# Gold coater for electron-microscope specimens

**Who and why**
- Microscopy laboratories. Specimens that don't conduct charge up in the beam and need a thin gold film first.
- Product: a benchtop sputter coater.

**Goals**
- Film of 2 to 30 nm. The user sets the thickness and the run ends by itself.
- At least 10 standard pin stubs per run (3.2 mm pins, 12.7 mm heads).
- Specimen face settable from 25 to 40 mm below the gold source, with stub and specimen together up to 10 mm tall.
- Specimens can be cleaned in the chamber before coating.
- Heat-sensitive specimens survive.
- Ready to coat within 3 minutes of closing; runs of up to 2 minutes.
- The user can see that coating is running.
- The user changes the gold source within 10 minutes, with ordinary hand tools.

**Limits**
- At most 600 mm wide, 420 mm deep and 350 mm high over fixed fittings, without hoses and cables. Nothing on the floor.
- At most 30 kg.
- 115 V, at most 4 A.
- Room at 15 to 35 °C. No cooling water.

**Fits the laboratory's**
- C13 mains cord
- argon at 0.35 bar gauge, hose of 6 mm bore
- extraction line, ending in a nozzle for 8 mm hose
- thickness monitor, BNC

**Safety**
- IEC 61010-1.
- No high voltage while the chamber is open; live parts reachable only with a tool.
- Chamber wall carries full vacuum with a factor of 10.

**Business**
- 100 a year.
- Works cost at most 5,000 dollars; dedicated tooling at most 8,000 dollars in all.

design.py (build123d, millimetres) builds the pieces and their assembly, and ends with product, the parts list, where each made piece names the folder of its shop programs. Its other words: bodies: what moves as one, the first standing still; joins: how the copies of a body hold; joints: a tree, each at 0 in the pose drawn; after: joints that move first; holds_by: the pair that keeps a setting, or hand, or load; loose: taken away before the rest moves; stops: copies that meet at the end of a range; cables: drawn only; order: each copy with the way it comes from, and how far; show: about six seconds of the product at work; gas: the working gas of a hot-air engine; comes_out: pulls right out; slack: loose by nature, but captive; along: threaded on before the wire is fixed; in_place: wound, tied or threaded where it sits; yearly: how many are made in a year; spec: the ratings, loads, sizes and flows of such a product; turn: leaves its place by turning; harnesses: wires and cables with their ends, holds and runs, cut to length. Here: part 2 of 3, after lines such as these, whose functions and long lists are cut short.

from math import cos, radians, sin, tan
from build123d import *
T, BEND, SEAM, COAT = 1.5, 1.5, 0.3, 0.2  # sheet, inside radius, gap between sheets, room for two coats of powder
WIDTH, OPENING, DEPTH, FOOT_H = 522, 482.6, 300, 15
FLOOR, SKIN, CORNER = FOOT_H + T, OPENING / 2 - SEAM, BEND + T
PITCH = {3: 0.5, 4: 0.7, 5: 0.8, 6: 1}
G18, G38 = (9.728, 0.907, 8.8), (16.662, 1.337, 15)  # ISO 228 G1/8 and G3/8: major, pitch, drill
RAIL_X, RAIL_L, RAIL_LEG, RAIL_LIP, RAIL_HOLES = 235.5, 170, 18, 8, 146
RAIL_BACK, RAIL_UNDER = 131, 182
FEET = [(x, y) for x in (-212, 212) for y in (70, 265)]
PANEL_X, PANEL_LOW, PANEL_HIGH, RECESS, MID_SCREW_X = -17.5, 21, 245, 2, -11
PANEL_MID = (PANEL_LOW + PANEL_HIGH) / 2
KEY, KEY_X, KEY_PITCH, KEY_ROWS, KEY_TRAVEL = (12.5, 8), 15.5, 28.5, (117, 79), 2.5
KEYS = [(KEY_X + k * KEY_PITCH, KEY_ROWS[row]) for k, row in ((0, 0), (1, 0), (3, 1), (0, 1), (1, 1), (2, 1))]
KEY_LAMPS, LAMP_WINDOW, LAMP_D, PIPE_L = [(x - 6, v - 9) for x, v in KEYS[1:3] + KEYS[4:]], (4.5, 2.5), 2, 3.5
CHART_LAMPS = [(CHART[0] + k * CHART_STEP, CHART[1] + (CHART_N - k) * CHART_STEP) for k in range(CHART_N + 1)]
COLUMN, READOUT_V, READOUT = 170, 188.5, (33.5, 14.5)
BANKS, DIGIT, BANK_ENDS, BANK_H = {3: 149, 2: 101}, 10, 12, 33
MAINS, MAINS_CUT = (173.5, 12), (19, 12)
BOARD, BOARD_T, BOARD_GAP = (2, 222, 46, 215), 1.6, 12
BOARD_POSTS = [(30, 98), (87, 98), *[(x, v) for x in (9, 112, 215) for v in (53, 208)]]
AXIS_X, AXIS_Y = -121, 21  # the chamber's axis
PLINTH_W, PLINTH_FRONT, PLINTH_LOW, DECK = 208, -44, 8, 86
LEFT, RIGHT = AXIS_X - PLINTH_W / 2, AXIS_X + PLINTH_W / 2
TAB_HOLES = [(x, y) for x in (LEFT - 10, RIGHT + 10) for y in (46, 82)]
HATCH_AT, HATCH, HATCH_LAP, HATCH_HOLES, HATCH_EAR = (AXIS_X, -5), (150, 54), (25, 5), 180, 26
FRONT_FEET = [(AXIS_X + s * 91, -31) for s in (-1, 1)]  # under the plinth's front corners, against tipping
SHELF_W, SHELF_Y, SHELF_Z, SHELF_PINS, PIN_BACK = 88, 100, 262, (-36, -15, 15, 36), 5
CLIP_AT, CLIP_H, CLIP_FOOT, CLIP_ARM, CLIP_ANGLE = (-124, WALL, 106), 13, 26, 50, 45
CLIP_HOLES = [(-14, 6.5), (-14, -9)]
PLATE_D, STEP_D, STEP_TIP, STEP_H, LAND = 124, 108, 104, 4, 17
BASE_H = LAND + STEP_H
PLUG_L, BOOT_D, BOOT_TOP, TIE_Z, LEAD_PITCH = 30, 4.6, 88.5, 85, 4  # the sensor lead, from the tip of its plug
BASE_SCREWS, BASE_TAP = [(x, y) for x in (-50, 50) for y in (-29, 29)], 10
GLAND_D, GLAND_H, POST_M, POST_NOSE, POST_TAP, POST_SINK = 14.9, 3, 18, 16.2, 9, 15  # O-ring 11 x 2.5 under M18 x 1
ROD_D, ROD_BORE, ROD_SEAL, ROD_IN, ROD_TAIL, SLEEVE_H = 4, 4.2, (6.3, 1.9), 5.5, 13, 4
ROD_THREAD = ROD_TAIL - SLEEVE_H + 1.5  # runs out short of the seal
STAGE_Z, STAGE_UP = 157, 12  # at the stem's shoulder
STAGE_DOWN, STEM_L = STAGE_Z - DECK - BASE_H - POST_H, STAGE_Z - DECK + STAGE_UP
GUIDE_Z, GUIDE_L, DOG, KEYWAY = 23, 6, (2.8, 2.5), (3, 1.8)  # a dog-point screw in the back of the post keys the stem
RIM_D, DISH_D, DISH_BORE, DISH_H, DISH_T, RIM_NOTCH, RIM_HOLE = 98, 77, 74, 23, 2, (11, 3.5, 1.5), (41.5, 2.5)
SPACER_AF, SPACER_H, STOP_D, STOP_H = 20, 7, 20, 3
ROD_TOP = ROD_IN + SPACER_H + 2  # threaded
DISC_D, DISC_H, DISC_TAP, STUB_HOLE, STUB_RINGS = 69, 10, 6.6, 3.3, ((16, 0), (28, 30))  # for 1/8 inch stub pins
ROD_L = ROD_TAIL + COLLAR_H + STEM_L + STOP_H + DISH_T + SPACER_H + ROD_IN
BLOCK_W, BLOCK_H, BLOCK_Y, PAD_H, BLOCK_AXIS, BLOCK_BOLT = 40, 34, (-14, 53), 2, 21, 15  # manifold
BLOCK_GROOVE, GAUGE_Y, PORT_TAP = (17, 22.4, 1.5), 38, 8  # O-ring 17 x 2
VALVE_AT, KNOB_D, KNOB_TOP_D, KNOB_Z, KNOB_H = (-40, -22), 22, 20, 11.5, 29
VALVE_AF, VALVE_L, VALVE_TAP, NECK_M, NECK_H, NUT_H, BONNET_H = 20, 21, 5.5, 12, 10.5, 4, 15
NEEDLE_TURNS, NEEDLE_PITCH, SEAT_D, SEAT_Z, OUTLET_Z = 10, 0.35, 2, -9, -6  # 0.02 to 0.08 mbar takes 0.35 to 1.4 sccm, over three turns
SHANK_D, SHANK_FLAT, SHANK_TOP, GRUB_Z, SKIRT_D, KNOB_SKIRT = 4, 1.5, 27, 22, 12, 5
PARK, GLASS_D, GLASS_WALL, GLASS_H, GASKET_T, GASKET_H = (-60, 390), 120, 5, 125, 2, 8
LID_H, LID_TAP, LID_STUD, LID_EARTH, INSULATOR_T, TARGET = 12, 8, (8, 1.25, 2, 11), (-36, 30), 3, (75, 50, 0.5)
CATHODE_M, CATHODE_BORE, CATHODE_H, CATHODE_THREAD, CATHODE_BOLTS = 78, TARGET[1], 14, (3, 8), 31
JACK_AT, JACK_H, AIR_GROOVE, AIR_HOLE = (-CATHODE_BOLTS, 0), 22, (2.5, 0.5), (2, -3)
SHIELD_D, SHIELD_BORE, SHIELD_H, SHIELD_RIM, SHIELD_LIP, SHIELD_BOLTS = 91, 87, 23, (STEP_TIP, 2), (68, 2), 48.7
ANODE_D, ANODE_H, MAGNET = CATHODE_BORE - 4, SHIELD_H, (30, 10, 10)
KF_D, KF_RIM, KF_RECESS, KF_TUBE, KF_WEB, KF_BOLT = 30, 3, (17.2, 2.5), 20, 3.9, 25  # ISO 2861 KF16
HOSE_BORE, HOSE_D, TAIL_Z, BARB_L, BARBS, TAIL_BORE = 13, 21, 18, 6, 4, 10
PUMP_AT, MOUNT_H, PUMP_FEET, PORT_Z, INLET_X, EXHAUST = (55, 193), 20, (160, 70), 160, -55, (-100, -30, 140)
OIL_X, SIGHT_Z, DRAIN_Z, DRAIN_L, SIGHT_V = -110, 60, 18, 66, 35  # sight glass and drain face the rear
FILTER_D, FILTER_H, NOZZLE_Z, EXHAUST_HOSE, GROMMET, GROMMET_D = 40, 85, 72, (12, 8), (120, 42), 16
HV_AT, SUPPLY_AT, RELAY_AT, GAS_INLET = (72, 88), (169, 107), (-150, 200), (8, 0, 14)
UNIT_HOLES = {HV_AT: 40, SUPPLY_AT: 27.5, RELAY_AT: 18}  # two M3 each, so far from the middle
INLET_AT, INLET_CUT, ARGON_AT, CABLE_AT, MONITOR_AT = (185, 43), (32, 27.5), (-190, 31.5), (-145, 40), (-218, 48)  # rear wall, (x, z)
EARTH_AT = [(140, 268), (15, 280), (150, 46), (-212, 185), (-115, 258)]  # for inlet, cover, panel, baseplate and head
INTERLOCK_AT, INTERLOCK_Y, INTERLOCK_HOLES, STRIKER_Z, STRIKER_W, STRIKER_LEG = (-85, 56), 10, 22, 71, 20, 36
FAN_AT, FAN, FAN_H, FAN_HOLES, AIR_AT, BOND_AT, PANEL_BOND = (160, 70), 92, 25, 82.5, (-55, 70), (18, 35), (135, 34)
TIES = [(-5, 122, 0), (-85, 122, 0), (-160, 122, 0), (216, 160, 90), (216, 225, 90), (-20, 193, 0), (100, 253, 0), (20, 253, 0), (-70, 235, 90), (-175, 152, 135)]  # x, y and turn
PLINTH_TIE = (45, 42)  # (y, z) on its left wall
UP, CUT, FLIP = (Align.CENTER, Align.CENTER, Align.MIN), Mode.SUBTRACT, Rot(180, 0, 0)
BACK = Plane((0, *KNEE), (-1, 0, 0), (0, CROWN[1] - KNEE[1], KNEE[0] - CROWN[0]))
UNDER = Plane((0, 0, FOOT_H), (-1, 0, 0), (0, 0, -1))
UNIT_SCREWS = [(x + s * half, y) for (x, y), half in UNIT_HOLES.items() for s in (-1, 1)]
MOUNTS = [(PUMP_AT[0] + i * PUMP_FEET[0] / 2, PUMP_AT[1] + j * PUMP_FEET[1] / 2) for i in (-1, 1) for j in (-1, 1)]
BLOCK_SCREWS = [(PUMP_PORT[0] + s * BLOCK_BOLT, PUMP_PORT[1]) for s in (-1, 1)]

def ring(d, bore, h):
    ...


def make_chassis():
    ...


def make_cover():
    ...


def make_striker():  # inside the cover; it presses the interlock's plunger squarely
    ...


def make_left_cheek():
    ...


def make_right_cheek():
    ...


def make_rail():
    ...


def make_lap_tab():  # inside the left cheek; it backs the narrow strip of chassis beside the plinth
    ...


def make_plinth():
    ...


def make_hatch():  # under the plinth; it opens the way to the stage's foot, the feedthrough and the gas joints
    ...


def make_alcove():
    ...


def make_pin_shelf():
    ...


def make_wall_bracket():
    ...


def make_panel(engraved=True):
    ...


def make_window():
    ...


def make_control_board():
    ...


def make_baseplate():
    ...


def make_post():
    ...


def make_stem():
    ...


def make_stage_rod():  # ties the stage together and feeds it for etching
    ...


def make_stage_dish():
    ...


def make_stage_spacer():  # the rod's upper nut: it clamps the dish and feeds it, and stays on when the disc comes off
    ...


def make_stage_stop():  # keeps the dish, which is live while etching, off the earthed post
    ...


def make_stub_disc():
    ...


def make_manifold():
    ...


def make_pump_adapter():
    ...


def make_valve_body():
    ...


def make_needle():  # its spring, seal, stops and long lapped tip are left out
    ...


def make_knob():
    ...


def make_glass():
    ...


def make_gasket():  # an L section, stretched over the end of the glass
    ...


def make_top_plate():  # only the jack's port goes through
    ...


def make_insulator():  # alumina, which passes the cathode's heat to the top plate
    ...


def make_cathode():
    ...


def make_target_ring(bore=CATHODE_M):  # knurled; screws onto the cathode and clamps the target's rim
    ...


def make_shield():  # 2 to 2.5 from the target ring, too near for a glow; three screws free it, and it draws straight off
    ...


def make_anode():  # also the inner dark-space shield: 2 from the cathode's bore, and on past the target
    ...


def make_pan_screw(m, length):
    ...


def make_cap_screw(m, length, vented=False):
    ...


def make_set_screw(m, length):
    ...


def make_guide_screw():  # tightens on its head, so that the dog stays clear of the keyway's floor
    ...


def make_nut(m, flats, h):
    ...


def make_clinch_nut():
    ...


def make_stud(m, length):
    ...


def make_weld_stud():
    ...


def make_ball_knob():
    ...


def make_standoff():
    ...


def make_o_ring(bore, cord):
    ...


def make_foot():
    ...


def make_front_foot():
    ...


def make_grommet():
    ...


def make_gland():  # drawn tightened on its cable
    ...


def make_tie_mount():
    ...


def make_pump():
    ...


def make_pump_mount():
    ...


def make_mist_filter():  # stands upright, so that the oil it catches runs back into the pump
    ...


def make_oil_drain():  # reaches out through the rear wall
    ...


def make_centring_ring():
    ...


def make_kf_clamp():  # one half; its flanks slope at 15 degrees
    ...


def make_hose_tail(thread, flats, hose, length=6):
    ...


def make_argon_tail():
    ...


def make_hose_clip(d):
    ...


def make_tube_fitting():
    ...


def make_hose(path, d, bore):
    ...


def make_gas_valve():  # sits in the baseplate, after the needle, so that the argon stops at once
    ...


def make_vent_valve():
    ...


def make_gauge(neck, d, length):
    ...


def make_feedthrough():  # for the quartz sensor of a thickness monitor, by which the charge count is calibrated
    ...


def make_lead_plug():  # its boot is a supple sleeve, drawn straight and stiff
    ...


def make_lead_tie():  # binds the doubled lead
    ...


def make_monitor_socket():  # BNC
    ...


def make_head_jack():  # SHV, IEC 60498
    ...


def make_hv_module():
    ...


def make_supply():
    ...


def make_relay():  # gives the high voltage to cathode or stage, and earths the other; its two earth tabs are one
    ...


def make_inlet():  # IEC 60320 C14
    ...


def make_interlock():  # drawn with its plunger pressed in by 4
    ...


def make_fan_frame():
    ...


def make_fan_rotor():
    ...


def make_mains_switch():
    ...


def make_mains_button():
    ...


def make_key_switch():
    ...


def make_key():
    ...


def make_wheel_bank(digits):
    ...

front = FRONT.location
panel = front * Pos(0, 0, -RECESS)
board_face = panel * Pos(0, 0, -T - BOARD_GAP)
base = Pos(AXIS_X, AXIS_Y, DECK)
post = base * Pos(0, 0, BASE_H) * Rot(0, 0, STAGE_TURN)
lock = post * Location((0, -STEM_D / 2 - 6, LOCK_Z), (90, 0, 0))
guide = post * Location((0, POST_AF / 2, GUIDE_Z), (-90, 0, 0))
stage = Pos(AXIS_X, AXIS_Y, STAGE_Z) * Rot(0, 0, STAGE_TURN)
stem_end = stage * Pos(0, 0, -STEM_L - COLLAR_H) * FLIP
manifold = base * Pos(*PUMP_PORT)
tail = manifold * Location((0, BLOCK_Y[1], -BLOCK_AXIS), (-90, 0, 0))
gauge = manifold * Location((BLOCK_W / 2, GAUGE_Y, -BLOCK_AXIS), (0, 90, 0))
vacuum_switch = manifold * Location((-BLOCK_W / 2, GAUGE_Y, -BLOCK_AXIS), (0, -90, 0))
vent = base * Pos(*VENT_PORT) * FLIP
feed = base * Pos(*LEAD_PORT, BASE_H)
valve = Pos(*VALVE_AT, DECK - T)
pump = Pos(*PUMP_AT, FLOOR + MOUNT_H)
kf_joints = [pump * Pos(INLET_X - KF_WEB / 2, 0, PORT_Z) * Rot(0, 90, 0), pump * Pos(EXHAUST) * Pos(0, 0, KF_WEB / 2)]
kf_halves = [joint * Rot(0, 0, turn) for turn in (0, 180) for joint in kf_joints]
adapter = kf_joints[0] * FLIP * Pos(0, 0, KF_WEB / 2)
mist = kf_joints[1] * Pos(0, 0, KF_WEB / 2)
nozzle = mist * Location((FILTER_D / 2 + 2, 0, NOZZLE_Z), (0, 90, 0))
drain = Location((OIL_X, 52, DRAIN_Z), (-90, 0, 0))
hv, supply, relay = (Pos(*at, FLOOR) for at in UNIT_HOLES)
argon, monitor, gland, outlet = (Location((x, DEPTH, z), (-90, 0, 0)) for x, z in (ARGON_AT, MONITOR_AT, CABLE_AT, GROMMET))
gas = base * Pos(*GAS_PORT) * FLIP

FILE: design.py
fittings = [argon * Pos(0, 0, -10) * FLIP, valve * Pos(0, 0, -VALVE_L) * FLIP, valve * Location((0, VALVE_AF / 2, OUTLET_Z), (-90, 0, 0)),
            gas * Location(GAS_INLET, (0, 90, 0))]
hatch = Pos(*HATCH_AT, PLINTH_LOW - T)
inlet = Location((INLET_AT[0], DEPTH, INLET_AT[1]), (-90, 0, 90))
interlock = Pos(INTERLOCK_AT[0], DEPTH - T - INTERLOCK_Y, INTERLOCK_AT[1])
mains = front * Pos(*MAINS)
fan = BACK.location * Pos(*FAN_AT, -T) * FLIP
earths = [*[Pos(*p, FLOOR) for p in EARTH_AT], BACK.location * Pos(*BOND_AT, -T) * FLIP, panel * Pos(*PANEL_BOND, -T - 1) * FLIP]
tie_mounts = [*[Pos(x, y, FLOOR) * Rot(0, 0, turn) for x, y, turn in TIES], Location((LEFT + T, *PLINTH_TIE), (0, 90, 90))]
plug = Plane((-68, 34, 127), (-0.95, 0, 0.23), (0.23, 0.2, 0.95)).location
chamber = Pos(*PARK) * Rot(0, 0, 90)
lid = chamber * Pos(0, 0, GLASS_H + 2 * GASKET_T)
head = lid * Pos(0, 0, -STEP_H)
cathode = head * Pos(0, 0, -INSULATOR_T - CATHODE_H)
jack, lid_earth = (lid * Pos(*p, LID_H) for p in (JACK_AT, LID_EARTH))
seats = [panel * Pos(0, PANEL_MID), BACK.location * Pos(0, RAIL_BACK) * Rot(0, 0, 180), UNDER.location * Pos(0, RAIL_UNDER) * Rot(0, 0, 180)]
rails = [seat * Rot(0, 0, turn) * Pos(RAIL_X, 0, -T) for turn in (180, 0) for seat in seats]
mid_rail = panel * Pos(MID_SCREW_X, PANEL_MID, -T)


def at(place, x=0, y=0, z=0):
    return tuple((place * Pos(x, y, z)).position)


def way(place, x=0, y=0, z=1):
    return tuple(Vector(at(place, x, y, z)) - place.position)


def rail_holes(places, z):
    return [place * Pos(0, s * RAIL_HOLES / 2, z) for place in places for s in (-1, 1)]


def bolt_circle(place, radius, start=0):
    return [place * Rot(0, 0, start + 120 * k) * Pos(radius, 0) * FLIP for k in range(3)]


def hose_paths():
    """Middle lines of the pump hose, the two gas tubes, the exhaust hose, and the argon hose, whose spare length is coiled by the left cheek."""
    (x, _, low), (_, y, high), run, (_, py, pz), (_, ny, nz) = at(tail), at(adapter), ARGON_AT[1], at(fittings[3]), at(nozzle)
    fall = [(GROMMET[0], *p) for p in ((ny, nz), (207, 220), (254, 125), (254, GROMMET[1]))]
    coil = [(-305, 380, 5), (-274, 230, 5), (-274, -22, 5), (-275, -22, 121), (-281, 135, 121), (-287, 135, 5),
            (-287, 20, 5), (-289, 20, 121), (-294, 135, 121), (-299, 135, 5), (-299, 70, 5)]
    return (FilletPolyline(at(tail, z=7), (x, y, low), (x, y, high), at(adapter, z=TAIL_Z), radius=64).wire(),
            FilletPolyline(at(fittings[0], z=6), (ARGON_AT[0], VALVE_AT[1], run), (*VALVE_AT, run), at(fittings[1], z=6), radius=15).wire(),
            FilletPolyline(at(fittings[2], z=6), at(fittings[2], z=32), (VALVE_AT[0], py, pz), at(fittings[3], z=6), radius=20).wire(),
            FilletPolyline(at(nozzle), *fall, at(outlet, z=50), radius=42).wire(),
            FilletPolyline(at(argon, z=7), at(argon, z=92), *coil, radius=55).wire())


if __name__ == "__main__":
    pump_path, feed_path, bleed_path, exhaust_path, argon_path = hose_paths()
    rail, clinch, foot, mount, standoff, tie = make_rail(), make_clinch_nut(), make_foot(), make_pump_mount(), make_standoff(), make_tie_mount()
    m3, m4, m5, m6 = make_pan_screw(3, 6), make_pan_screw(4, 35), make_pan_screw(5, 10), make_pan_screw(6, 10)
    nut4, key, key_switch, gasket = make_nut(4, 7, 3.2), make_key(), make_key_switch(), make_gasket()
    assembly = Compound(children=[
        Pos() * make_chassis(),  # Chassis-1
        Pos() * make_cover(),  # Cover-1
        Pos(INTERLOCK_AT[0], 0) * make_striker(),  # Striker-1
        Pos(-WIDTH / 2, 0) * make_left_cheek(),  # Left cheek-1
        Pos(WIDTH / 2, 0) * make_right_cheek(),  # Right cheek-1
        *[p * rail for p in rails],  # Rail
        front * Pos(-OPENING / 2, PANEL_LOW - 9, -2 * T) * make_lap_tab(),  # Lap tab-1
        *[p * FLIP * clinch for p in rail_holes([*rails, mid_rail], -T)],  # Clinch nut
        *[Pos(*p, FLOOR + T) * clinch for p in TAB_HOLES],  # Clinch nut
        *[Pos(*p, FLOOR) * clinch for p in FEET],  # Clinch nut
        *[hatch * Pos(s * HATCH_HOLES / 2, 0, 2 * T) * clinch for s in (-1, 1)],  # Clinch nut
        *[Pos(*p, PLINTH_LOW + T) * clinch for p in FRONT_FEET],  # Clinch nut
        *[p * m5 for p in rail_holes(rails[1::3] + rails[2::3], T)],  # Case screw
        *[Pos(*p, FOOT_H) * FLIP * m5 for p in TAB_HOLES],  # Case screw
        *[Pos(*p, FOOT_H - 4) * FLIP * m5 for p in FEET],  # Case screw
        *[hatch * Pos(s * HATCH_HOLES / 2, 0) * FLIP * m5 for s in (-1, 1)],  # Case screw
        *[Pos(*p, PLINTH_LOW - 2) * FLIP * m5 for p in FRONT_FEET],  # Case screw
        *[Pos(*p) * foot for p in FEET],  # Foot
        *[Pos(*p) * make_front_foot() for p in FRONT_FEET],  # Front foot
        Pos() * make_plinth(),  # Plinth-1
        hatch * make_hatch(),  # Hatch-1
        Pos() * make_alcove(),  # Alcove-1
        Pos(AXIS_X, SHELF_Y, SHELF_Z) * make_pin_shelf(),  # Pin shelf-1
        *[Pos(AXIS_X + x, SHELF_Y + PIN_BACK, SHELF_Z) * FLIP * make_stud(3, 8) for x in SHELF_PINS],  # Shelf pin
        Pos(CLIP_AT) * make_wall_bracket(),  # Wall bracket-1
        *[Pos(CLIP_AT) * Location((x, -T, z), (90, 0, 0)) * m3 for x, z in CLIP_HOLES],  # Bracket screw
        *[Pos(CLIP_AT) * Location((x, T, z), (-90, 0, 0)) * make_nut(3, 5.5, 2.4) for x, z in CLIP_HOLES],  # Bracket nut
        outlet * Pos(0, 0, -2 * T) * make_grommet(),  # Grommet-1
        panel * make_panel(),  # Panel-1
        *[p * ring(10, 5.3, 1) for p in rail_holes([*rails[::3], mid_rail], T)],  # Panel washer
        *[p * m5 for p in rail_holes([*rails[::3], mid_rail], T + 1)],  # Panel screw
        panel * Pos(COLUMN, READOUT_V, -2 * T) * make_window(),  # Window-1
        BACK.location * Pos(-PUMP_AT[0] - OIL_X, SIGHT_V, -2 * T) * Rot(0, 0, 90) * make_window(),  # Oil window-1
        *[panel * Pos(*p, -PIPE_L) * make_stud(LAMP_D, PIPE_L) for p in CHART_LAMPS],  # Chart pipe
        *[panel * Pos(*p, -PIPE_L) * Box(*LAMP_WINDOW, PIPE_L, align=UP) for p in KEY_LAMPS],  # Key pipe
        *[board_face * Pos(*p) * standoff for p in BOARD_POSTS],  # Standoff
        board_face * Pos(0, 0, -BOARD_T) * make_control_board(),  # Control board-1
        *[board_face * Pos(*p, -BOARD_T) * FLIP * m3 for p in BOARD_POSTS],  # Board screw
        *[board_face * Pos(*p) * key_switch for p in KEYS],  # Key switch
        *[board_face * Pos(*p) * key for p in KEYS[:3]],  # Red key
        *[board_face * Pos(*p) * key for p in KEYS[3:]],  # Yellow key
        panel * Pos(COLUMN, BANKS[3]) * make_wheel_bank(3),  # Thickness switch-1
        panel * Pos(COLUMN, BANKS[2]) * make_wheel_bank(2),  # Rate switch-1
        *[panel * Pos(COLUMN, v, 0.5) * p * Box(7, 12, 1.7, align=UP) for n, v in BANKS.items() for p in GridLocations(DIGIT, 0, n, 1)],  # Digit
        mains * make_mains_switch(),  # Mains switch-1
        mains * make_mains_button(),  # Mains button-1
        base * make_baseplate(),  # Baseplate-1
        *[base * Pos(*p, -T) * FLIP * make_cap_screw(4, 10) for p in BASE_SCREWS],  # Base screw
        post * Pos(0, 0, -POST_SINK - GLAND_H / 2) * make_o_ring(11, 2.5),  # Stem seal-1
        post * make_post(),  # Post-1
        lock * make_set_screw(4, 6),  # Lock screw-1
        guide * make_guide_screw(),  # Guide screw-1
        stage * make_stem(),  # Stem-1
        stage * make_stage_stop(),  # Stage stop-1
        stage * Pos(0, 0, STOP_H) * make_stage_dish(),  # Stage dish-1
        stage * Pos(0, 0, STOP_H + DISH_T) * make_stage_spacer(),  # Stage spacer-1
        stage * Pos(0, 0, STOP_H + DISH_T + SPACER_H) * make_stub_disc(),  # Stub disc-1
        stem_end * Pos(0, 0, ROD_TAIL) * FLIP * make_stage_rod(),  # Stage rod-1
        stem_end * Pos(0, 0, -ROD_SEAL[1] / 2) * make_o_ring(4, 1.5),  # Rod seal-1
        stem_end * ring(10, ROD_BORE, SLEEVE_H),  # Rod sleeve-1
        *[stem_end * Pos(0, 0, SLEEVE_H + z) * nut4 for z in (0, 4)],  # Nut
        manifold * make_manifold(),  # Manifold-1
        manifold * Pos(0, 0, -BLOCK_GROOVE[2] / 2) * make_o_ring(17, 2),  # Manifold seal-1
        *[base * Pos(*p, -BLOCK_H) * FLIP * make_cap_screw(4, 40) for p in BLOCK_SCREWS],  # Manifold screw
        tail * make_hose_tail(G38[0], 19, HOSE_BORE),  # Hose tail-1
        gauge * make_gauge(26, 28, 62),  # Gauge-1
        vacuum_switch * make_gauge(10, 22, 36),  # Vacuum switch-1
        vent * make_vent_valve(),  # Vent valve-1
        feed * make_feedthrough(),  # Feedthrough-1
        feed * Pos(0, 0, 0.575) * make_o_ring(12, 1.5),  # Feedthrough seal-1
        feed * Pos(0, 0, -BASE_H) * FLIP * make_nut(10, 14, 3),  # Feedthrough nut-1
        plug * make_lead_plug(),  # Lead plug-1
        plug * Pos(0, 0, PLUG_L) * make_stud(BOOT_D, BOOT_TOP - PLUG_L),  # Lead boot-1
        plug * Pos(0, 0, TIE_Z) * make_lead_tie(),  # Lead tie-1
        monitor * make_monitor_socket(),  # Monitor socket-1
        *[p * Pos(0, 0, -T) * FLIP * make_nut(10, 14, 3) for p in (argon, monitor)],  # Wall nut
        gland * make_gland(),  # Gland-1
        gland * Pos(0, 0, -T) * FLIP * make_nut(16, 22, 5),  # Gland nut-1
        valve * make_valve_body(),  # Valve body-1
        *[valve * Pos(0, 0, z) * make_nut(NECK_M, 17, NUT_H) for z in (T, T + NUT_H)],  # Valve nut
        valve * make_needle(),  # Needle-1
        valve * Pos(0, 0, KNOB_Z) * make_knob(),  # Knob-1
        valve * Location((0, SHANK_FLAT + 8, GRUB_Z), (-90, 0, 0)) * make_set_screw(3, 8),  # Knob screw-1
        gas * make_gas_valve(),  # Gas valve-1
        argon * make_argon_tail(),  # Argon tail-1
        Pos() * make_hose(argon_path, 10, 6),  # Argon hose-1
        argon * Pos(0, 0, 18) * make_hose_clip(10),  # Argon clip-1
        *[p * make_tube_fitting() for p in fittings],  # Tube fitting
        Pos() * make_hose(feed_path, 4, 2.5),  # Feed tube-1
        Pos() * make_hose(bleed_path, 4, 2.5),  # Bleed tube-1
        pump * make_pump(),  # Pump-1
        *[Pos(*p, FLOOR) * mount for p in MOUNTS],  # Pump mount
        *[Pos(*p, FOOT_H) * FLIP * ring(11.8, 6.1, 1.6) for p in MOUNTS],  # Mount washer
        *[Pos(*p, FOOT_H - 1.6) * FLIP * m6 for p in MOUNTS],  # Mount screw
        *[p * make_centring_ring() for p in kf_joints],  # Centring ring
        *[p * make_o_ring(18, 5) for p in kf_joints],  # Centring seal
        *[p * make_kf_clamp() for p in kf_halves],  # KF clamp
        *[p * Location((KF_BOLT, 7, 0), (-90, 0, 0)) * make_cap_screw(4, 16) for p in kf_halves],  # Clamp screw
        adapter * make_pump_adapter(),  # Pump adapter-1
        mist * make_mist_filter(),  # Mist filter-1
        Pos() * make_hose(exhaust_path, *EXHAUST_HOSE),  # Exhaust hose-1
        nozzle * Pos(0, 0, 11) * make_hose_clip(EXHAUST_HOSE[0]),  # Exhaust clip-1
        pump * drain * make_oil_drain(),  # Oil drain-1
        Pos() * make_hose(pump_path, HOSE_D, HOSE_BORE),  # Pump hose-1
        *[p * make_hose_clip(HOSE_D) for p in (tail * Pos(0, 0, 18), adapter * Pos(0, 0, TAIL_Z + 9))],  # Hose clip
        hv * make_hv_module(),  # HV module-1
        supply * make_supply(),  # Supply-1
        relay * make_relay(),  # HV relay-1
        *[Pos(*p, FOOT_H) * FLIP * m3 for p in UNIT_SCREWS],  # Unit screw
        interlock * make_interlock(),  # Interlock-1
        *[interlock * Location((s * INTERLOCK_HOLES / 2, INTERLOCK_Y + T, 0), (-90, 0, 0)) * m3 for s in (-1, 1)],  # Unit screw
        inlet * make_inlet(),  # Inlet-1
        *[p * Pos(0, 0, -T) * make_stud(4, 12) for p in earths[:-1]],  # Earth stud
        earths[-1] * Pos(0, 0, -1) * make_weld_stud(),  # Panel stud-1
        *[p * Pos(0, 0, z) * nut4 for p in earths for z in (0, 4.8)],  # Nut
        *[p * Pos(0, 0, 4) * ring(8, 4.3, 0.8) for p in earths],  # Lock washer
        *[p * tie for p in tie_mounts],  # Tie mount
        fan * make_fan_frame(),  # Fan frame-1
        fan * make_fan_rotor(),  # Fan rotor-1
        *[fan * FLIP * Pos(0, 0, T) * p * m4 for p in GridLocations(FAN_HOLES, FAN_HOLES, 2, 2)],  # Fan screw
        *[fan * Pos(0, 0, FAN_H) * p * make_nut(4, 7, 5) for p in GridLocations(FAN_HOLES, FAN_HOLES, 2, 2)],  # Fan nut
        *[p * gasket for p in (chamber, lid * FLIP)],  # Gasket
        chamber * Pos(0, 0, GASKET_T) * make_glass(),  # Glass-1
        lid * make_top_plate(),  # Top plate-1
        head * Pos(0, 0, -INSULATOR_T) * make_insulator(),  # Insulator-1
        cathode * make_cathode(),  # Cathode-1
        *[p * make_cap_screw(3, 16, True) for p in bolt_circle(cathode * Pos(0, 0, CATHODE_H / 2), CATHODE_BOLTS)],  # Cathode screw
        cathode * Pos(0, 0, -TARGET[2]) * ring(*TARGET),  # Target-1
        cathode * make_target_ring(),  # Target ring-1
        head * make_shield(),  # Shield-1
        *[p * make_cap_screw(3, 8, True) for p in bolt_circle(head * Pos(0, 0, -SHIELD_RIM[1]), SHIELD_BOLTS, 60)],  # Shield screw
        jack * make_head_jack(),  # Head jack-1
        lid * Pos(0, 0, LID_H) * make_ball_knob(),  # Head knob-1
        lid_earth * ring(8, 4.3, 0.8),  # Head washer-1
        lid_earth * Pos(0, 0, 1.6) * make_pan_screw(4, 8),  # Earth screw-1
        head * make_anode(),  # Anode-1
        head * Pos(0, 0, -MAGNET[2] - 0.1) * ring(*MAGNET),  # Magnet-1
        head * Pos(0, 0, -ANODE_H) * FLIP * make_cap_screw(4, 30, True),  # Anode screw-1
    ])


def made(name, material, finish, **more):
    return {name: {"folder": name.lower().replace(" ", "_"), "material": material, "finish": finish, **more}}


def unit(name, material, finish, grams, *threads, **more):
    return {"bought": name, "material": material, "finish": finish, "grams": grams, "threads": list(threads), **more}


def thread(male, d, pitch, start, end):
    """Its ends are points, or heights on the piece's own axis."""
    start, end = (p if isinstance(p, tuple) else (0, 0, p) for p in (start, end))
    return {"male": male, "d": d, "pitch": pitch, "from": start, "to": end}


def unit_threads(place):
    return [thread(False, 3, 0.5, (x, 0, 0), (x, 0, 6)) for x in (-UNIT_HOLES[place], UNIT_HOLES[place])]


def copies(name, first, last):
    return [f"{name}-{k}" for k in range(first, last + 1)]


def put(names, source=(0, 0, 1), travel=30):
    return {"put": [names] if isinstance(names, str) else names, "from": source, "travel": travel}


def cheek_steps(name, first, side, *more):
    """Three rails get two clinch nuts each, and are then spot-welded into a cheek."""
    groups = [{"group": f"rail {k}", "steps": [{"put": [f"Rail-{k}"]}, put(copies("Clinch nut", 2 * k - 1, 2 * k), way(rails[k - 1], z=-1), 5)]}
              for k in range(first, first + 3)]
    steps = [{"put": [f"{name}-1"]}, *[put("@" + rail["group"], (-side, 0, 0), 40) for rail in groups], *more]
    return [*groups, {"group": name, "steps": steps}, put(f"@{name}", (side, 0, 0), 60)]


def end(copy, by, place, out, *pins, **more):
    """A wire end; its way out and its pins are in the frame of `place`."""
    spots = [at(place, *p) for p in pins]
    named = {"pins": {str(k): p for k, p in enumerate(spots, 1)}} if len(spots) > 1 else {}
    return {"on": copy, "by": by, "at": [sum(c) / len(c) for c in zip(*spots)], "out": way(place, *out), **named, **more}


def ties(*numbers, height):
    return {f"t{k}": {"tie": f"Tie mount-{k}", "at": at(tie_mounts[k - 1], z=height), "along": way(tie_mounts[k - 1], 1, 0, 0)} for k in numbers}


def mains_pair(start, finish, amps, nets=("L1", "N1"), first=1):
    return [[net, f"{start}.{k + 1}", f"{finish}.{k + first}", f"AWG18 {colour}", amps] for k, (net, colour) in enumerate(zip(nets, ("black", "white")))]


def earth_end(k, out, copy=None):
    return end(copy or f"Earth stud-{k}", "ring M4", earths[k - 1], out, (0, 0, 3.2), row=way(earths[k - 1]))


def lead_swing():
    """Centre, axis and angle that take the plug from where it hangs to where it is laid, on the baseplate beside the post."""
    laid = post * Rot(0, 0, -60) * Location((46, -20, 4.5), (0, -90, 0))
    moves = [(Vector(at(plug, z=z)), Vector(at(laid, z=z))) for z in (0, BOOT_TOP)]
    first, second = (Plane((a + b) / 2, z_dir=b - a) for a, b in moves)
    axis = first.intersect(second)
    centre = axis.position + axis.direction * (laid.position - axis.position).dot(axis.direction)
    down = axis.direction if axis.direction.Z < 0 else -axis.direction
    return tuple(centre), tuple(down), (plug.position - centre).get_signed_angle(laid.position - centre, down) % 360


SWING_AT, SWING_AXIS, SWING = lead_swing()
STEEL, ALUMINIUM, STAINLESS, FKM = "steel DC01", "aluminium 6061-T6", "stainless steel 304", "rubber FKM"
GREY, BLACK, BLACK_PLASTIC = "#b9bfba paint", "#1c1c20 paint", "black plastic"
ABOVE, BELOW, AHEAD, BEHIND, OUT, IN = (0, 0, 1), (0, 0, -1), (0, -1, 0), (0, 1, 0), way(front), way(front, z=-1)
KEY_UNIT, WHEEL_UNIT = "PCB push switch 8.5 x 8.5, self-locking, oblong cap, 3.5 N", "pushwheel switch bank, BCD with diodes, snap-in, XH socket"
MAINS_UNIT, FAN_UNIT = "lit push switch 18 x 24, latching, 2-pole, 6 A 125 V, snap-in", "mains axial fan 92 x 92 x 25, 115 V 12 W, 58 m3/h"
LEAD_UNIT, KF_UNIT = "miniature coaxial sensor plug with long boot and tie", "KF16 seal carrier, stainless, with FKM O-ring 18 x 5"
KEY_NAMES = dict(zip(("stop", "gas", "process", "pulse", "etch", "plate"), copies("Red key", 1, 3) + copies("Yellow key", 1, 3)))
WHEEL_NETS = {"J5": "BCD1 BCD2 BCD4 BCD8 WHEEL1 WHEEL2 WHEEL3", "J6": "BCD1 BCD2 BCD4 BCD8 WHEEL4 WHEEL5"}
LOOM_NETS = "+24V GND GAUGE +24V GAS +24V GND +24V ETCH ARMED HV_ON"
EARTH, HV_WIRE = "AWG18 green-yellow", "AWG20 red silicone 5000 V"
PIPE_MALE = thread(True, *G18[:2], 0, -6)
VALVE_UNIT = "fine metering valve, M5 ports, panel neck M12 x 1, lapped spring-loaded needle, FKM seal, own stops, 0 to 4 sccm argon in 10 turns"
NEEDLE_OPEN, CARRY = 360 * NEEDLE_TURNS, 315
PIPES = copies("Chart pipe", 1, len(CHART_LAMPS)) + copies("Key pipe", 1, len(KEY_LAMPS))
HEAD = ["Top plate-1", "Insulator-1", "Cathode-1", *copies("Cathode screw", 1, 3), "Target-1", "Target ring-1", "Shield-1",
        *copies("Shield screw", 1, 3), "Head jack-1", "Anode-1", "Magnet-1", "Anode screw-1"]

product = {
    "name": "Benchtop SEM sputter coater",
    "yearly": 100,
    "pieces": {
        **made("Chassis", STEEL, GREY), **made("Cover", STEEL, GREY), **made("Left cheek", STEEL, GREY), **made("Right cheek", STEEL, GREY),
        **made("Rail", STEEL, GREY), **made("Plinth", STEEL, "#2e3033 paint"), **made("Alcove", STEEL, BLACK), **made("Pin shelf", STEEL, "#2e3033 paint"),
        **made("Wall bracket", "stainless spring steel 301", "stainless"), **made("Panel", STEEL, "#3f3d52 paint"), **made("Window", "acrylic", "#77707c plastic"),
        **made("Hatch", STEEL, "#2e3033 paint"), "Oil window": {"folder": "window", "material": "acrylic", "finish": "clear"},
        **made("Striker", STEEL, GREY), **made("Lap tab", STEEL, GREY), **made("Control board", "FR4", "green plastic"),
        **made("Baseplate", ALUMINIUM, "aluminium", threads=[thread(False, POST_M, 1, BASE_H, BASE_H - POST_TAP)]),
        **made("Post", ALUMINIUM, "black anodised", threads=[thread(True, POST_M, 1, -2, 1.5 - POST_TAP)]),
        **made("Stem", "PEEK", "#a9bfa4 plastic"), **made("Stage dish", ALUMINIUM, "gold"),
        **made("Stage spacer", ALUMINIUM, "aluminium", threads=[thread(False, ROD_D, 0.7, 0, SPACER_H)]), **made("Stage stop", "PEEK", "#c9bb9e plastic"),
        **made("Stub disc", ALUMINIUM, "gold", threads=[thread(False, ROD_D, 0.7, 0, DISC_TAP)]),
        **made("Stage rod", STAINLESS, "stainless", threads=[thread(True, ROD_D, 0.7, 0, ROD_THREAD), thread(True, ROD_D, 0.7, ROD_L - ROD_TOP, ROD_L)]),
        **made("Manifold", ALUMINIUM, "aluminium"), **made("Pump adapter", ALUMINIUM, "aluminium"),
        **made("Knob", "acetal (POM)", BLACK_PLASTIC),
        **made("Glass", "borosilicate glass 3.3", "clear"), **made("Gasket", FKM, "black rubber"),
        **made("Top plate", ALUMINIUM, "aluminium", threads=[thread(True, *LID_STUD[:2], LID_H + LID_STUD[2], LID_H + LID_STUD[3])]),
        **made("Insulator", "ceramic Al2O3", "white ceramic"), **made("Shield", ALUMINIUM, "aluminium"), **made("Anode", ALUMINIUM, "aluminium"),
        **made("Cathode", ALUMINIUM, "aluminium", threads=[thread(True, CATHODE_M, 1, *CATHODE_THREAD)]),
        **made("Target ring", STAINLESS, "stainless", threads=[thread(False, CATHODE_M, 1, *CATHODE_THREAD)]),
        "Clinch nut": {"bought": "CLINCH M5"}, "Case screw": {"bought": "ISO7045 M5x10"}, "Mount screw": {"bought": "ISO7045 M6x10"},
        "Panel screw": {"bought": "ISO7045 M5x10", "finish": "blackened steel"}, "Panel washer": {"bought": "NYLON M5", "finish": BLACK_PLASTIC},
        "Bracket screw": {"bought": "ISO7045 M3x6"}, "Board screw": {"bought": "ISO7045 M3x6"}, "Unit screw": {"bought": "ISO7045 M3x6"},
        "Fan screw": {"bought": "ISO7045 M4x35"}, "Base screw": {"bought": "ISO4762 M4x10"}, "Manifold screw": {"bought": "ISO4762 M4x40"},
        "Shelf pin": {"bought": "STUD M3x8"}, "Earth stud": {"bought": "STUD M4x12"}, "Knob screw": {"bought": "ISO4026 M3x8"},
        "Bracket nut": {"bought": "ISO4032 M3"}, "Nut": {"bought": "ISO4032 M4"}, "Fan nut": {"bought": "ISO10511 M4"}, "Clamp screw": {"bought": "ISO4762 M4x16"},
        "Earth screw": {"bought": "ISO7045 M4x8"},
        "Shield screw": unit("vented stainless socket cap screw M3 x 8", STAINLESS, "stainless", 0.8, thread(True, 3, 0.5, 0, -8)),
        "Anode screw": unit("vented stainless socket cap screw M4 x 30", STAINLESS, "stainless", 3.5, thread(True, 4, 0.7, 0, -30)),
        **{f"{name} seal": {"bought": f"ORING {size}", "material": FKM}
           for name, size in (("Stem", "11x2.5"), ("Rod", "4x1.5"), ("Manifold", "17x2"), ("Feedthrough", "12x1.5"))},
        "Cathode screw": unit("vented PEEK socket cap screw M3 x 16", "PEEK", "#c9bb9e plastic", 0.3, thread(True, 3, 0.5, 0, -16)),
        "Lock screw": unit("stainless soft-tipped set screw M4 x 6, PA66 tip", STAINLESS, "stainless", 0.4, thread(True, 4, 0.7, 0, -5)),  # spares the stem's seal face; drawn as one piece
        "Guide screw": unit("stainless slotted screw with small head and dog point M4 x 6, dog 2.8 x 2.5", STAINLESS, "stainless", 1, thread(True, 4, 0.7, 0, -GUIDE_L)),
        "Rod sleeve": unit("round spacer M4 x 4, bore 4.2, outside 10, stainless", STAINLESS, "stainless", 2),
        "Mount washer": unit("spring lock washer M6, DIN 127 B, 6.1 x 11.8 x 1.6", "spring steel", "zinc steel", 0.9),
        **dict.fromkeys(("Lock washer", "Head washer"), unit("toothed lock washer 4.3 x 8", "spring steel", "zinc steel", 0.2)),
        "Panel stud": unit("weld stud M4 x 12, ISO 13918 PT, steel 4.8, copper plated", "mild steel S235", "copper", 1, thread(True, 4, 0.7, 1, 12)),
        "Head knob": unit("ball knob with brass insert DIN 319 E32, M8, black", "phenolic plastic", BLACK_PLASTIC, 28, thread(False, *LID_STUD[:2], 0, 12)),
        "Gland": unit("nylon cable gland M16 x 1.5, cable 4.5 to 10 mm", "PA6", BLACK_PLASTIC, 6, thread(True, 16, 1.5, 0, -8)),
        "Gland nut": unit("nylon gland locknut M16 x 1.5, hexagon 22, 5 thick", "PA6", BLACK_PLASTIC, 1.3, thread(False, 16, 1.5, 0, 5)),
        "Chart pipe": unit("light pipe 2 x 3.5, round", "PC", "clear", 0.015), "Key pipe": unit("light pipe 4.5 x 2.5 x 3.5", "PC", "clear", 0.05),
        "Standoff": unit("tapped weld stud M3, 6 x 12", "mild steel S235", "steel", 2, thread(False, 3, 0.5, 0, 7)),
        "Foot": unit("instrument case foot, rubber, 30 x 15, for M5", "rubber", "black rubber", 11),
        "Front foot": unit("instrument case foot, rubber, 18 x 8, for M5", "rubber", "black rubber", 2),
        "Grommet": unit("open grommet 21 x 16 x 12", "rubber", "black rubber", 1),
        "Tie mount": unit("adhesive cable tie mount 19 x 19", "PA6", "white plastic", 1),
        "Key switch": unit(KEY_UNIT, "PA6", BLACK_PLASTIC, 1),
        "Red key": unit(KEY_UNIT, "ABS", "#9c2440 plastic", 0.8), "Yellow key": unit(KEY_UNIT, "ABS", "#aaa040 plastic", 0.8),
        "Thickness switch": unit(WHEEL_UNIT, "PC", BLACK_PLASTIC, 18), "Rate switch": unit(WHEEL_UNIT, "PC", BLACK_PLASTIC, 13),
        "Digit": unit(WHEEL_UNIT, "PC", "white plastic", 0.1),
        "Mains switch": unit(MAINS_UNIT, "PA6 V0", BLACK_PLASTIC, 9), "Mains button": unit(MAINS_UNIT, "PC", "#e8100c plastic", 1.5),
        "Inlet": unit("IEC appliance inlet C14, 10 A, with fuse, snap-in, 1.5 mm panel", "PA6 V0", BLACK_PLASTIC, 17),  # fuse 5 A, slow
        "Supply": unit("enclosed power supply 24 V 25 W, 1.1 A, 78 x 51 x 28", "aluminium", "aluminium", 170, *unit_threads(SUPPLY_AT)),
        "HV module": unit("high-voltage module 115 V in, -3 kV 30 mA 90 W out, current-regulated, with fuse, ballast and bleeder", "aluminium", "aluminium", 900, *unit_threads(HV_AT)),
        "HV relay": unit("high-voltage reversing relay, two-pole, 5 kV, coil 24 V 1.5 W, shrouded tabs", "PBT-GF30 V0", BLACK_PLASTIC, 85, *unit_threads(RELAY_AT)),
        "Interlock": unit("cover interlock switch, 1 A, plunger closes at 2 of 6 mm, M3 brass inserts", "PA6", BLACK_PLASTIC, 8,
                          *[thread(False, 3, 0.5, (s * INTERLOCK_HOLES / 2, INTERLOCK_Y, 0), (s * INTERLOCK_HOLES / 2, 0, 0)) for s in (-1, 1)]),
        "Fan frame": unit(FAN_UNIT, "aluminium", BLACK, 190),
        "Fan rotor": unit(FAN_UNIT, "PBT-GF30", BLACK_PLASTIC, 60),
        "Pump": unit("two-stage rotary vane pump 1.6 m3/h, KF16, 115 V 120 W, with check valve and thermal cut-out", "aluminium and cast iron", "grey paint", 8500,
                     *[thread(False, 6, 1, at(p), at(p, z=11)) for p in GridLocations(*PUMP_FEET, 2, 2)], thread(False, *G18[:2], at(drain), at(drain, z=-PORT_TAP))),
        "Oil drain": unit("oil drain extension G1/8 with seal and cap", "brass", "nickel", 35, PIPE_MALE),
        "Pump mount": unit("rubber buffer mount 25 x 20 M6, stud 9 mm and tapped hole", "steel and rubber", "black rubber", 28,
                           thread(False, 6, 1, 0, 8), thread(True, 6, 1, MOUNT_H, MOUNT_H + 9)),
        "Mist filter": unit("oil mist filter KF16, with outlet nozzle for hose 8 mm", "aluminium", "aluminium", 140),
        "Centring ring": unit(KF_UNIT, STAINLESS, "stainless", 2.5), "Centring seal": unit(KF_UNIT, FKM, "black rubber", 2.6),
        "KF clamp": unit("half of a two-bolt KF16 clamping collar", "aluminium", "aluminium", 21, thread(False, 4, 0.7, (-KF_BOLT, 0.5, 0), (-KF_BOLT, 7, 0))),
        "Gauge": unit("Pirani vacuum gauge G1/8 with seal, 24 V 1 W, 0 to 10 V out", STAINLESS, "stainless", 90, PIPE_MALE),
        "Vacuum switch": unit("diaphragm vacuum switch G1/8 with seal, 1 A, closes under 200 mbar", STAINLESS, "stainless", 45, PIPE_MALE),
        "Vent valve": unit("solenoid vent valve G1/8 with seal, open at rest, FKM seat, 24 V 2 W", STAINLESS, "stainless", 70, PIPE_MALE),
        "Gas valve": unit("banjo solenoid valve 2/2, G1/8 with seal, M5 inlet, closed at rest, FKM seat, 24 V 2 W", STAINLESS, "stainless", 70, PIPE_MALE,
                          thread(False, 5, 0.8, GAS_INLET, at(Pos(GAS_INLET), -VALVE_TAP))),
        "Valve body": unit(VALVE_UNIT, STAINLESS, "stainless", 65, thread(True, NECK_M, 1, 0, NECK_H), thread(False, 5, 0.8, -VALVE_L, VALVE_TAP - VALVE_L),
                           thread(False, 5, 0.8, (0, VALVE_AF / 2, OUTLET_Z), (0, VALVE_AF / 2 - VALVE_TAP, OUTLET_Z)), thread(False, SHANK_D, NEEDLE_PITCH, 0, BONNET_H)),
        "Needle": unit(VALVE_UNIT, STAINLESS, "stainless", 3.5, thread(True, SHANK_D, NEEDLE_PITCH, 0, NECK_H)),
        "Feedthrough": unit("coaxial vacuum feedthrough M10 x 1, SMA socket, potted PTFE lead", STAINLESS, "stainless", 22, thread(True, 10, 1, -BASE_H + 4, -BASE_H - 6)),
        "Monitor socket": unit("BNC to SMA bulkhead adapter M10 x 1", "brass", "nickel", 10, thread(True, 10, 1, 0, -8)),
        **dict.fromkeys(("Feedthrough nut", "Wall nut"), unit("thin panel nut M10x1, hexagon 14, 3 thick, brass", "brass", "nickel", 2, thread(False, 10, 1, 0, 3))),
        "Valve nut": unit("thin panel nut M12x1, hexagon 17, 4 thick, brass", "brass", "nickel", 4, thread(False, NECK_M, 1, 0, NUT_H)),
        "Lead plug": unit(LEAD_UNIT, STAINLESS, "stainless", 4), "Lead boot": unit(LEAD_UNIT, "PTFE", BLACK_PLASTIC, 2), "Lead tie": unit(LEAD_UNIT, "ETFE", "white plastic", 0.2),
        "Head jack": unit("SHV vacuum feedthrough jack 5 kV, G1/8 with seal, sprung pin", STAINLESS, "stainless", 18, PIPE_MALE),
        "Target": unit("gold sputter target ring 75 x 50, foil on a copper carrier", "copper", "gold", 14),
        "Magnet": unit("ring magnet 30 x 10 x 10, magnetised along, samarium cobalt", "samarium cobalt", "nickel", 52),
        "Hose tail": unit("hose tail G3/8 with seal, hose 13 mm, stainless", STAINLESS, "stainless", 32, thread(True, *G38[:2], 0, -6)),
        "Argon tail": unit("bulkhead hose tail M10 x 1, M5 inside, hose 6 mm, stainless", STAINLESS, "stainless", 14, thread(True, 10, 1, 0, -10), thread(False, 5, 0.8, -10, -4)),
        "Tube fitting": unit("compression fitting M5 with seal, 4 mm tube", STAINLESS, "stainless", 5, thread(True, 5, 0.8, 0, -4)),
        "Hose clip": unit("worm drive hose clip 16 to 25", STAINLESS, "stainless", 10), "Argon clip": unit("worm drive hose clip 8 to 12", STAINLESS, "stainless", 6),
        "Pump hose": unit("wire-reinforced vacuum hose 13 x 21, least bend radius 50", "rubber NBR", "black rubber", 95, flexible=True),
        "Exhaust hose": unit("oil-proof hose 8 x 12", "rubber NBR", "black rubber", 35, flexible=True),  # the laboratory's extraction goes on at its end
        "Exhaust clip": unit("worm drive hose clip 10 to 16", STAINLESS, "stainless", 7),
        "Argon hose": unit("PVC hose 10 x 6", "soft PVC", "#e6e0c8 plastic", 65, flexible=True),
        "Feed tube": unit("PFA tube 4 x 2.5, 470 long", "PFA", "white plastic", 7, flexible=True),
        "Bleed tube": unit("PFA tube 4 x 2.5, 115 long", "PFA", "white plastic", 2, flexible=True),
    },

    "spec": {
        "volts": 115, "watts": 300, "grams": 22800, "mbar": 0.02, "bar": 0.35, "range_c": [15, 35], "meets": ["Ar", "Ar plasma"],
        "mates": [["Pump adapter-1", "KF16 flange"], ["Mist filter-1", "KF16 flange"], ["Manifold-1", "G3/8"], ["Baseplate-1", "G1/8"]],
        "vacuum": ["Baseplate-1", "Glass-1", "Top plate-1", "Manifold-1", "Pump adapter-1", "Valve body-1"],
        "wetted": ["Baseplate-1", "Post-1", "Lock screw-1", "Guide screw-1", "Stem-1", "Stem seal-1", "Stage stop-1", "Stage dish-1", "Stage spacer-1", "Stub disc-1",
                   "Stage rod-1", "Rod seal-1", "Feedthrough-1", "Feedthrough seal-1", "Lead plug-1", "Lead boot-1", "Lead tie-1", "Manifold-1",
                   "Manifold seal-1", "Pump adapter-1", "Valve body-1", "Needle-1", "Glass-1", "Gasket-1", "Gasket-2", *HEAD],
        "flows": [{"of": "argon", "bar": 0.35, "in": at(argon, z=25), "out": at(gas, z=2 - BASE_H), "open": {"needle": NEEDLE_OPEN},
                   "shut": {"needle": 0}},  # the needle only meters; the solenoid valve shuts tight
                  {"of": "air", "in": at(manifold, z=BASE_H - 0.5), "out": at(adapter, z=4), "bore": 9},
                  {"of": "air", "in": at(mist, z=4), "out": at(outlet, z=48), "bore": 6}],
    },
    "bodies": {
        "cabinet": ["Chassis-1"],
        "stage": ["Stem-1", "Stage stop-1", "Stage dish-1", "Stage spacer-1", "Stub disc-1", "Stage rod-1", "Rod seal-1", "Rod sleeve-1", "Nut-1", "Nut-2"],
        "lock": ["Lock screw-1"],
        "needle": ["Needle-1", "Knob-1", "Knob screw-1"],
        "chamber": ["Glass-1", "Gasket-1", "Gasket-2", *HEAD, "Head knob-1", "Head washer-1", "Earth screw-1"],
        "plug": ["Lead plug-1", "Lead boot-1", "Lead tie-1"],
        "power": ["Mains button-1"], "fan": ["Fan rotor-1"],
        **{name: [copy] for name, copy in KEY_NAMES.items()},
    },
    "joins": [
        *[[f"Rail-{k + 1}", "Left cheek-1" if k < 3 else "Right cheek-1", "weld"] for k in range(6)],  # spot welds
        ["Striker-1", "Cover-1", "weld"], ["Lap tab-1", "Left cheek-1", "weld"], ["Pin shelf-1", "Alcove-1", "weld"],  # spot welds
        ["Alcove-1", "Plinth-1", "weld"],  # TIG stitches
        *[[c, "Panel-1", "weld"] for c in (*copies("Standoff", 1, 8), "Panel stud-1")],  # stud welds
        *[[f"Clinch nut-{k + 1}", sheet, "press"]
          for k, sheet in enumerate(sorted(2 * copies("Rail", 1, 6)) + 2 * ["Alcove-1"] + 4 * ["Plinth-1"] + 4 * ["Chassis-1"] + 4 * ["Plinth-1"])],
        *[[c, "Pin shelf-1", "press"] for c in copies("Shelf pin", 1, 4)],
        *[[f"Earth stud-{k}", sheet, "press"] for k, sheet in enumerate(len(EARTH_AT) * ["Chassis-1"] + ["Cover-1"], 1)],  # nuts, pins and studs are self-clinching
        *[[c, "Panel-1", "glue"] for c in ("Window-1", *PIPES)], ["Oil window-1", "Cover-1", "glue"],
        *[[c, "Chassis-1", "glue"] for c in copies("Tie mount", 1, len(TIES))], ["Tie mount-11", "Plinth-1", "glue"],
        *[[c, "Control board-1", "solder"] for c in copies("Key switch", 1, 6)],
        ["Thickness switch-1", "Panel-1", "snap"], ["Rate switch-1", "Panel-1", "snap"], ["Mains switch-1", "Chassis-1", "snap"],
        ["Inlet-1", "Chassis-1", "snap"], ["Grommet-1", "Chassis-1", "snap"],
        *[[half, flange, "clamp"] for half, mate in zip(copies("KF clamp", 1, 4), 2 * ["Pump adapter-1", "Mist filter-1"]) for flange in ("Pump-1", mate)],
        ["Pump hose-1", "Hose tail-1", "press"], ["Pump hose-1", "Pump adapter-1", "press"], ["Argon hose-1", "Argon tail-1", "press"],  # over barbs
        ["Hose clip-1", "Pump hose-1", "clamp"], ["Hose clip-2", "Pump hose-1", "clamp"], ["Argon clip-1", "Argon hose-1", "clamp"],
        ["Exhaust hose-1", "Mist filter-1", "press"], ["Exhaust clip-1", "Exhaust hose-1", "clamp"],
        ["Tube fitting-1", "Feed tube-1", "crimp"], ["Tube fitting-2", "Feed tube-1", "crimp"],  # a nut closes each ferrule on its tube
        ["Tube fitting-3", "Bleed tube-1", "crimp"], ["Tube fitting-4", "Bleed tube-1", "crimp"],  # likewise
        ["Gasket-1", "Glass-1", "press"], ["Gasket-2", "Glass-1", "press"],  # stretched on by 2%, and drawn as moulded
        ["Top plate-1", "Gasket-2", "rests"],
    ],
    "joints": [
        {"name": "lock", "type": "screw", "on": "cabinet", "moves": "lock", "at": at(lock), "axis": way(lock), "pitch": PITCH[4], "range": [0, 3600], "comes_out": True},
        {"name": "stage", "type": "slide", "on": "cabinet", "moves": "stage", "at": at(post), "axis": ABOVE, "range": [-STAGE_DOWN, STAGE_UP],
         "after": {"lock": 180}, "holds_by": ["Lock screw-1", "Stem-1"]},
        {"name": "needle", "type": "screw", "on": "cabinet", "moves": "needle", "at": at(valve), "axis": ABOVE, "pitch": NEEDLE_PITCH,
         "range": [0, NEEDLE_OPEN], "holds_by": ["Needle-1", "Valve body-1"]},
        # Nothing guides the next two. By hand, the sensor lead, which carries its plug, is bent down onto the baseplate,
        # the glass is set over it, and the head is laid on at any angle. Here glass and head go as one, and the lead on one arc
        {"name": "chamber", "type": "turn-slide", "on": "cabinet", "moves": "chamber", "at": ((PARK[0] + AXIS_X) / 2, (PARK[1] + AXIS_Y) / 2, 0),
         "axis": ABOVE, "range": {"slide": [0, CARRY], "turn": [0, 180]}, "after": {"chamber.slide": CARRY}, "loose": True},
        {"name": "plug", "type": "hinge", "on": "cabinet", "moves": "plug", "at": SWING_AT, "axis": SWING_AXIS, "range": [0, SWING], "slack": True},
        {"name": "fan", "type": "hinge", "on": "cabinet", "moves": "fan", "at": at(fan), "axis": way(fan)},
        {"name": "power", "type": "slide", "on": "cabinet", "moves": "power", "at": at(mains), "axis": IN, "range": [0, KEY_TRAVEL]},
        *[{"name": name, "type": "slide", "on": "cabinet", "moves": name, "at": at(panel, *p), "axis": IN, "range": [0, KEY_TRAVEL]} for name, p in zip(KEY_NAMES, KEYS)],
    ],
    "stops": [
        {"joint": "stage", "at": -STAGE_DOWN, "between": ["Stage stop-1", "Post-1"]}, {"joint": "stage", "at": STAGE_UP, "between": ["Stem-1", "Baseplate-1"]},
        {"joint": "lock", "at": 0, "between": ["Lock screw-1", "Stem-1"]},
    ],
    "harnesses": [
        {"name": "Mains", "after": "Mount screw-1",  # every spade is a fully insulated receptacle
         "ends": {"inlet": end("Inlet-1", "spade 6.3", inlet, BELOW, (-7, 3, -28), (7, 3, -28), (0, 7, -28)),
                  "earth": earth_end(1, (0.8, -0.6, 0)),
                  "switch": end("Mains switch-1", "spade 4.8", mains, BELOW, *[(x, y, -26) for y in (3.5, -3.5) for x in (-6, 6)]),
                  "supply": end("Supply-1", "ferrule", supply, (1, 0, 0), *[(39, y, 11) for y in (3, 11, 19)]),
                  "hv": end("HV module-1", "ferrule", hv, (1, 0, 0), *[(52, y, 25) for y in (-31, -25, -19)]),
                  "pump": end("Pump-1", "ferrule", pump, (1, 0, 0), *[(135, y, 122) for y in (-6, 0, 6)]),
                  "fan": end("Fan frame-1", "spade 2.8", fan, (-1, 0, 0), (-FAN / 2, 20, 14), (-FAN / 2, 28, 14))},
         "holds": {**ties(4, 5, 7, 8, height=9), "y1": {"at": (232, 128, 34), "along": (0, 1, 0)}, "y2": {"at": (200, 63, 46), "along": (1, 0, 0)}},
         "runs": [["inlet", 60, "t5", 70, "t4", 40, "y1", 95, (238, 85, 44), "y2", 45, "switch"], ["earth", 85, (195, 245, 22), "t5"],
                  ["fan", 250, (-60, 258, 125), (0, 256, 110), (-25, 260, 60), (-25, 255, 28), "t8", 85, "t7", 145, (190, 251, 28), "t5"],
                  ["pump", 185, (228, 192, 120), (222, 192, 45), "t5"], ["y1", 25, "supply"], ["y2", 75, "hv"]],
         "wires": [*mains_pair("inlet", "switch", 2.6, ("L", "N"), 3), *mains_pair("switch", "supply", 1.3), *mains_pair("supply", "hv", 1),
                   *mains_pair("switch", "pump", 1.3), *mains_pair("pump", "fan", 0.1), ["PE", "inlet.3", "earth.1", EARTH],
                   ["PE", "earth.1", "supply.3", EARTH], ["PE", "supply.3", "hv.3", EARTH], ["PE", "inlet.3", "pump.3", EARTH]]},
        {"name": "Cover bond", "after": "Mount screw-1",  # like the fan's wires, long enough to lay the cover down behind the cabinet
         "ends": {"earth": earth_end(2, (1, 0, 0)), "cover": earth_end(6, (-1, 0, 0))},
         "runs": [["earth", 230, (100, 282, 30), (95, 280, 75), "cover"]],
         "wires": [["PE", "earth.1", "cover.1", EARTH]]},
        {"name": "Panel bond", "after": "Mount screw-1",
         "ends": {"earth": earth_end(3, (-1, -0.2, 0)), "panel": earth_end(7, (-1, 0, 0), "Panel stud-1")},
         "runs": [["earth", 190, (70, 38, 35), (70, 28, 80), "panel"]],
         "wires": [["PE", "earth.1", "panel.1", EARTH]]},
        {"name": "High voltage", "after": "Unit screw-1",
         "ends": {"hv": end("HV module-1", "lead", hv, BEHIND, (-40, 37, 8), (-36, 37, 8)),
                  "relay": end("HV relay-1", "spade 4.8", relay, (1, 0, 0), (25, -10, 12), (25, 10, 12))},
         "holds": ties(6, height=7),
         "runs": [["hv", 100, (28, 180, 24), "t6", 95, "relay"]],
         "wires": [["HV", "hv.1", "relay.1", HV_WIRE, 0.03], ["PE", "hv.2", "relay.2", EARTH, 0.03]]},
        {"name": "Stage lead", "after": "Base screw-1",  # fitted to the open plinth on the bench; its far ends lie clear behind the deck
         "ends": {"stage": end("Stage rod-1", "ring M4", stem_end, (-1, 0, 0), (0, 0, SLEEVE_H + 3.2), row=BELOW),
                  "base": end("Base screw-1", "ring M4", base, (-1, 0, 0), (*BASE_SCREWS[0], -T), row=BELOW),
                  "relay": end("HV relay-1", "spade 4.8", relay, AHEAD, (-10, -18, 22), after="@plinth"), "earth": {**earth_end(4, AHEAD), "after": "@plinth"}},
         "holds": {**ties(11, height=7), "y": {"at": (-212, 110, 40), "along": BEHIND}},
         "runs": [["stage", 135, (-175, -8, 52), (-212, 8, 46), "t11", 66, "y", 85, "relay"], ["base", 80, "t11"], ["y", 72, "earth"]],
         "wires": [["STAGE", "relay.1", "stage.1", HV_WIRE, 0.03], ["PE", "earth.1", "base.1", EARTH]]},
        {"name": "Head cable", "after": "Mount screw-1",
         "ends": {"relay": end("HV relay-1", "spade 4.8", relay, BEHIND, (-5, 18, 22), (15, 18, 22)), "earth": earth_end(5, (-1, 0, 0)),
                  "head": end("Head jack-1", "BNC", jack, ABOVE, (0, 0, JACK_H), after="@chamber", fitted_in_place=True),
                  "lid": end("Earth screw-1", "ring M4", lid_earth, (-1, 0, 0), (0, 0, 0.8), row=ABOVE, after="@chamber")},
         "holds": {"fork": {"at": at(gland, z=-20), "along": BEHIND}, "gland": {"by": "Gland-1", "at": at(gland, z=15), "along": BEHIND},
                   "y": {"at": at(jack, -15, -50, 85), "along": (1, -0.3, 0)}},
         "runs": [["relay", 50, "fork"], ["earth", 38, "fork"], ["fork", 35, "gland"],
                  {"via": ["gland", 700, (-150, 430, 8), (-70, 490, 5), (70, 460, 5), (110, 370, 60), (70, 335, 190), "y"], "cover": "braid"},
                  ["y", 71, "head"], ["y", 135, at(lid_earth, -35, 0, 45), "lid"]],
         "wires": [["PE", "relay.2", "earth.1", EARTH], ["PE", "earth.1", "lid.1", "AWG16 green-yellow silicone"]],
         "cables": [{"kind": "coax 5000 V", "d": 5, "from": "relay", "to": "head", "cores": [["CATHODE", "1", "1", "red", 0.03], ["PE", "2", "2", "black", 0.03]]}]},
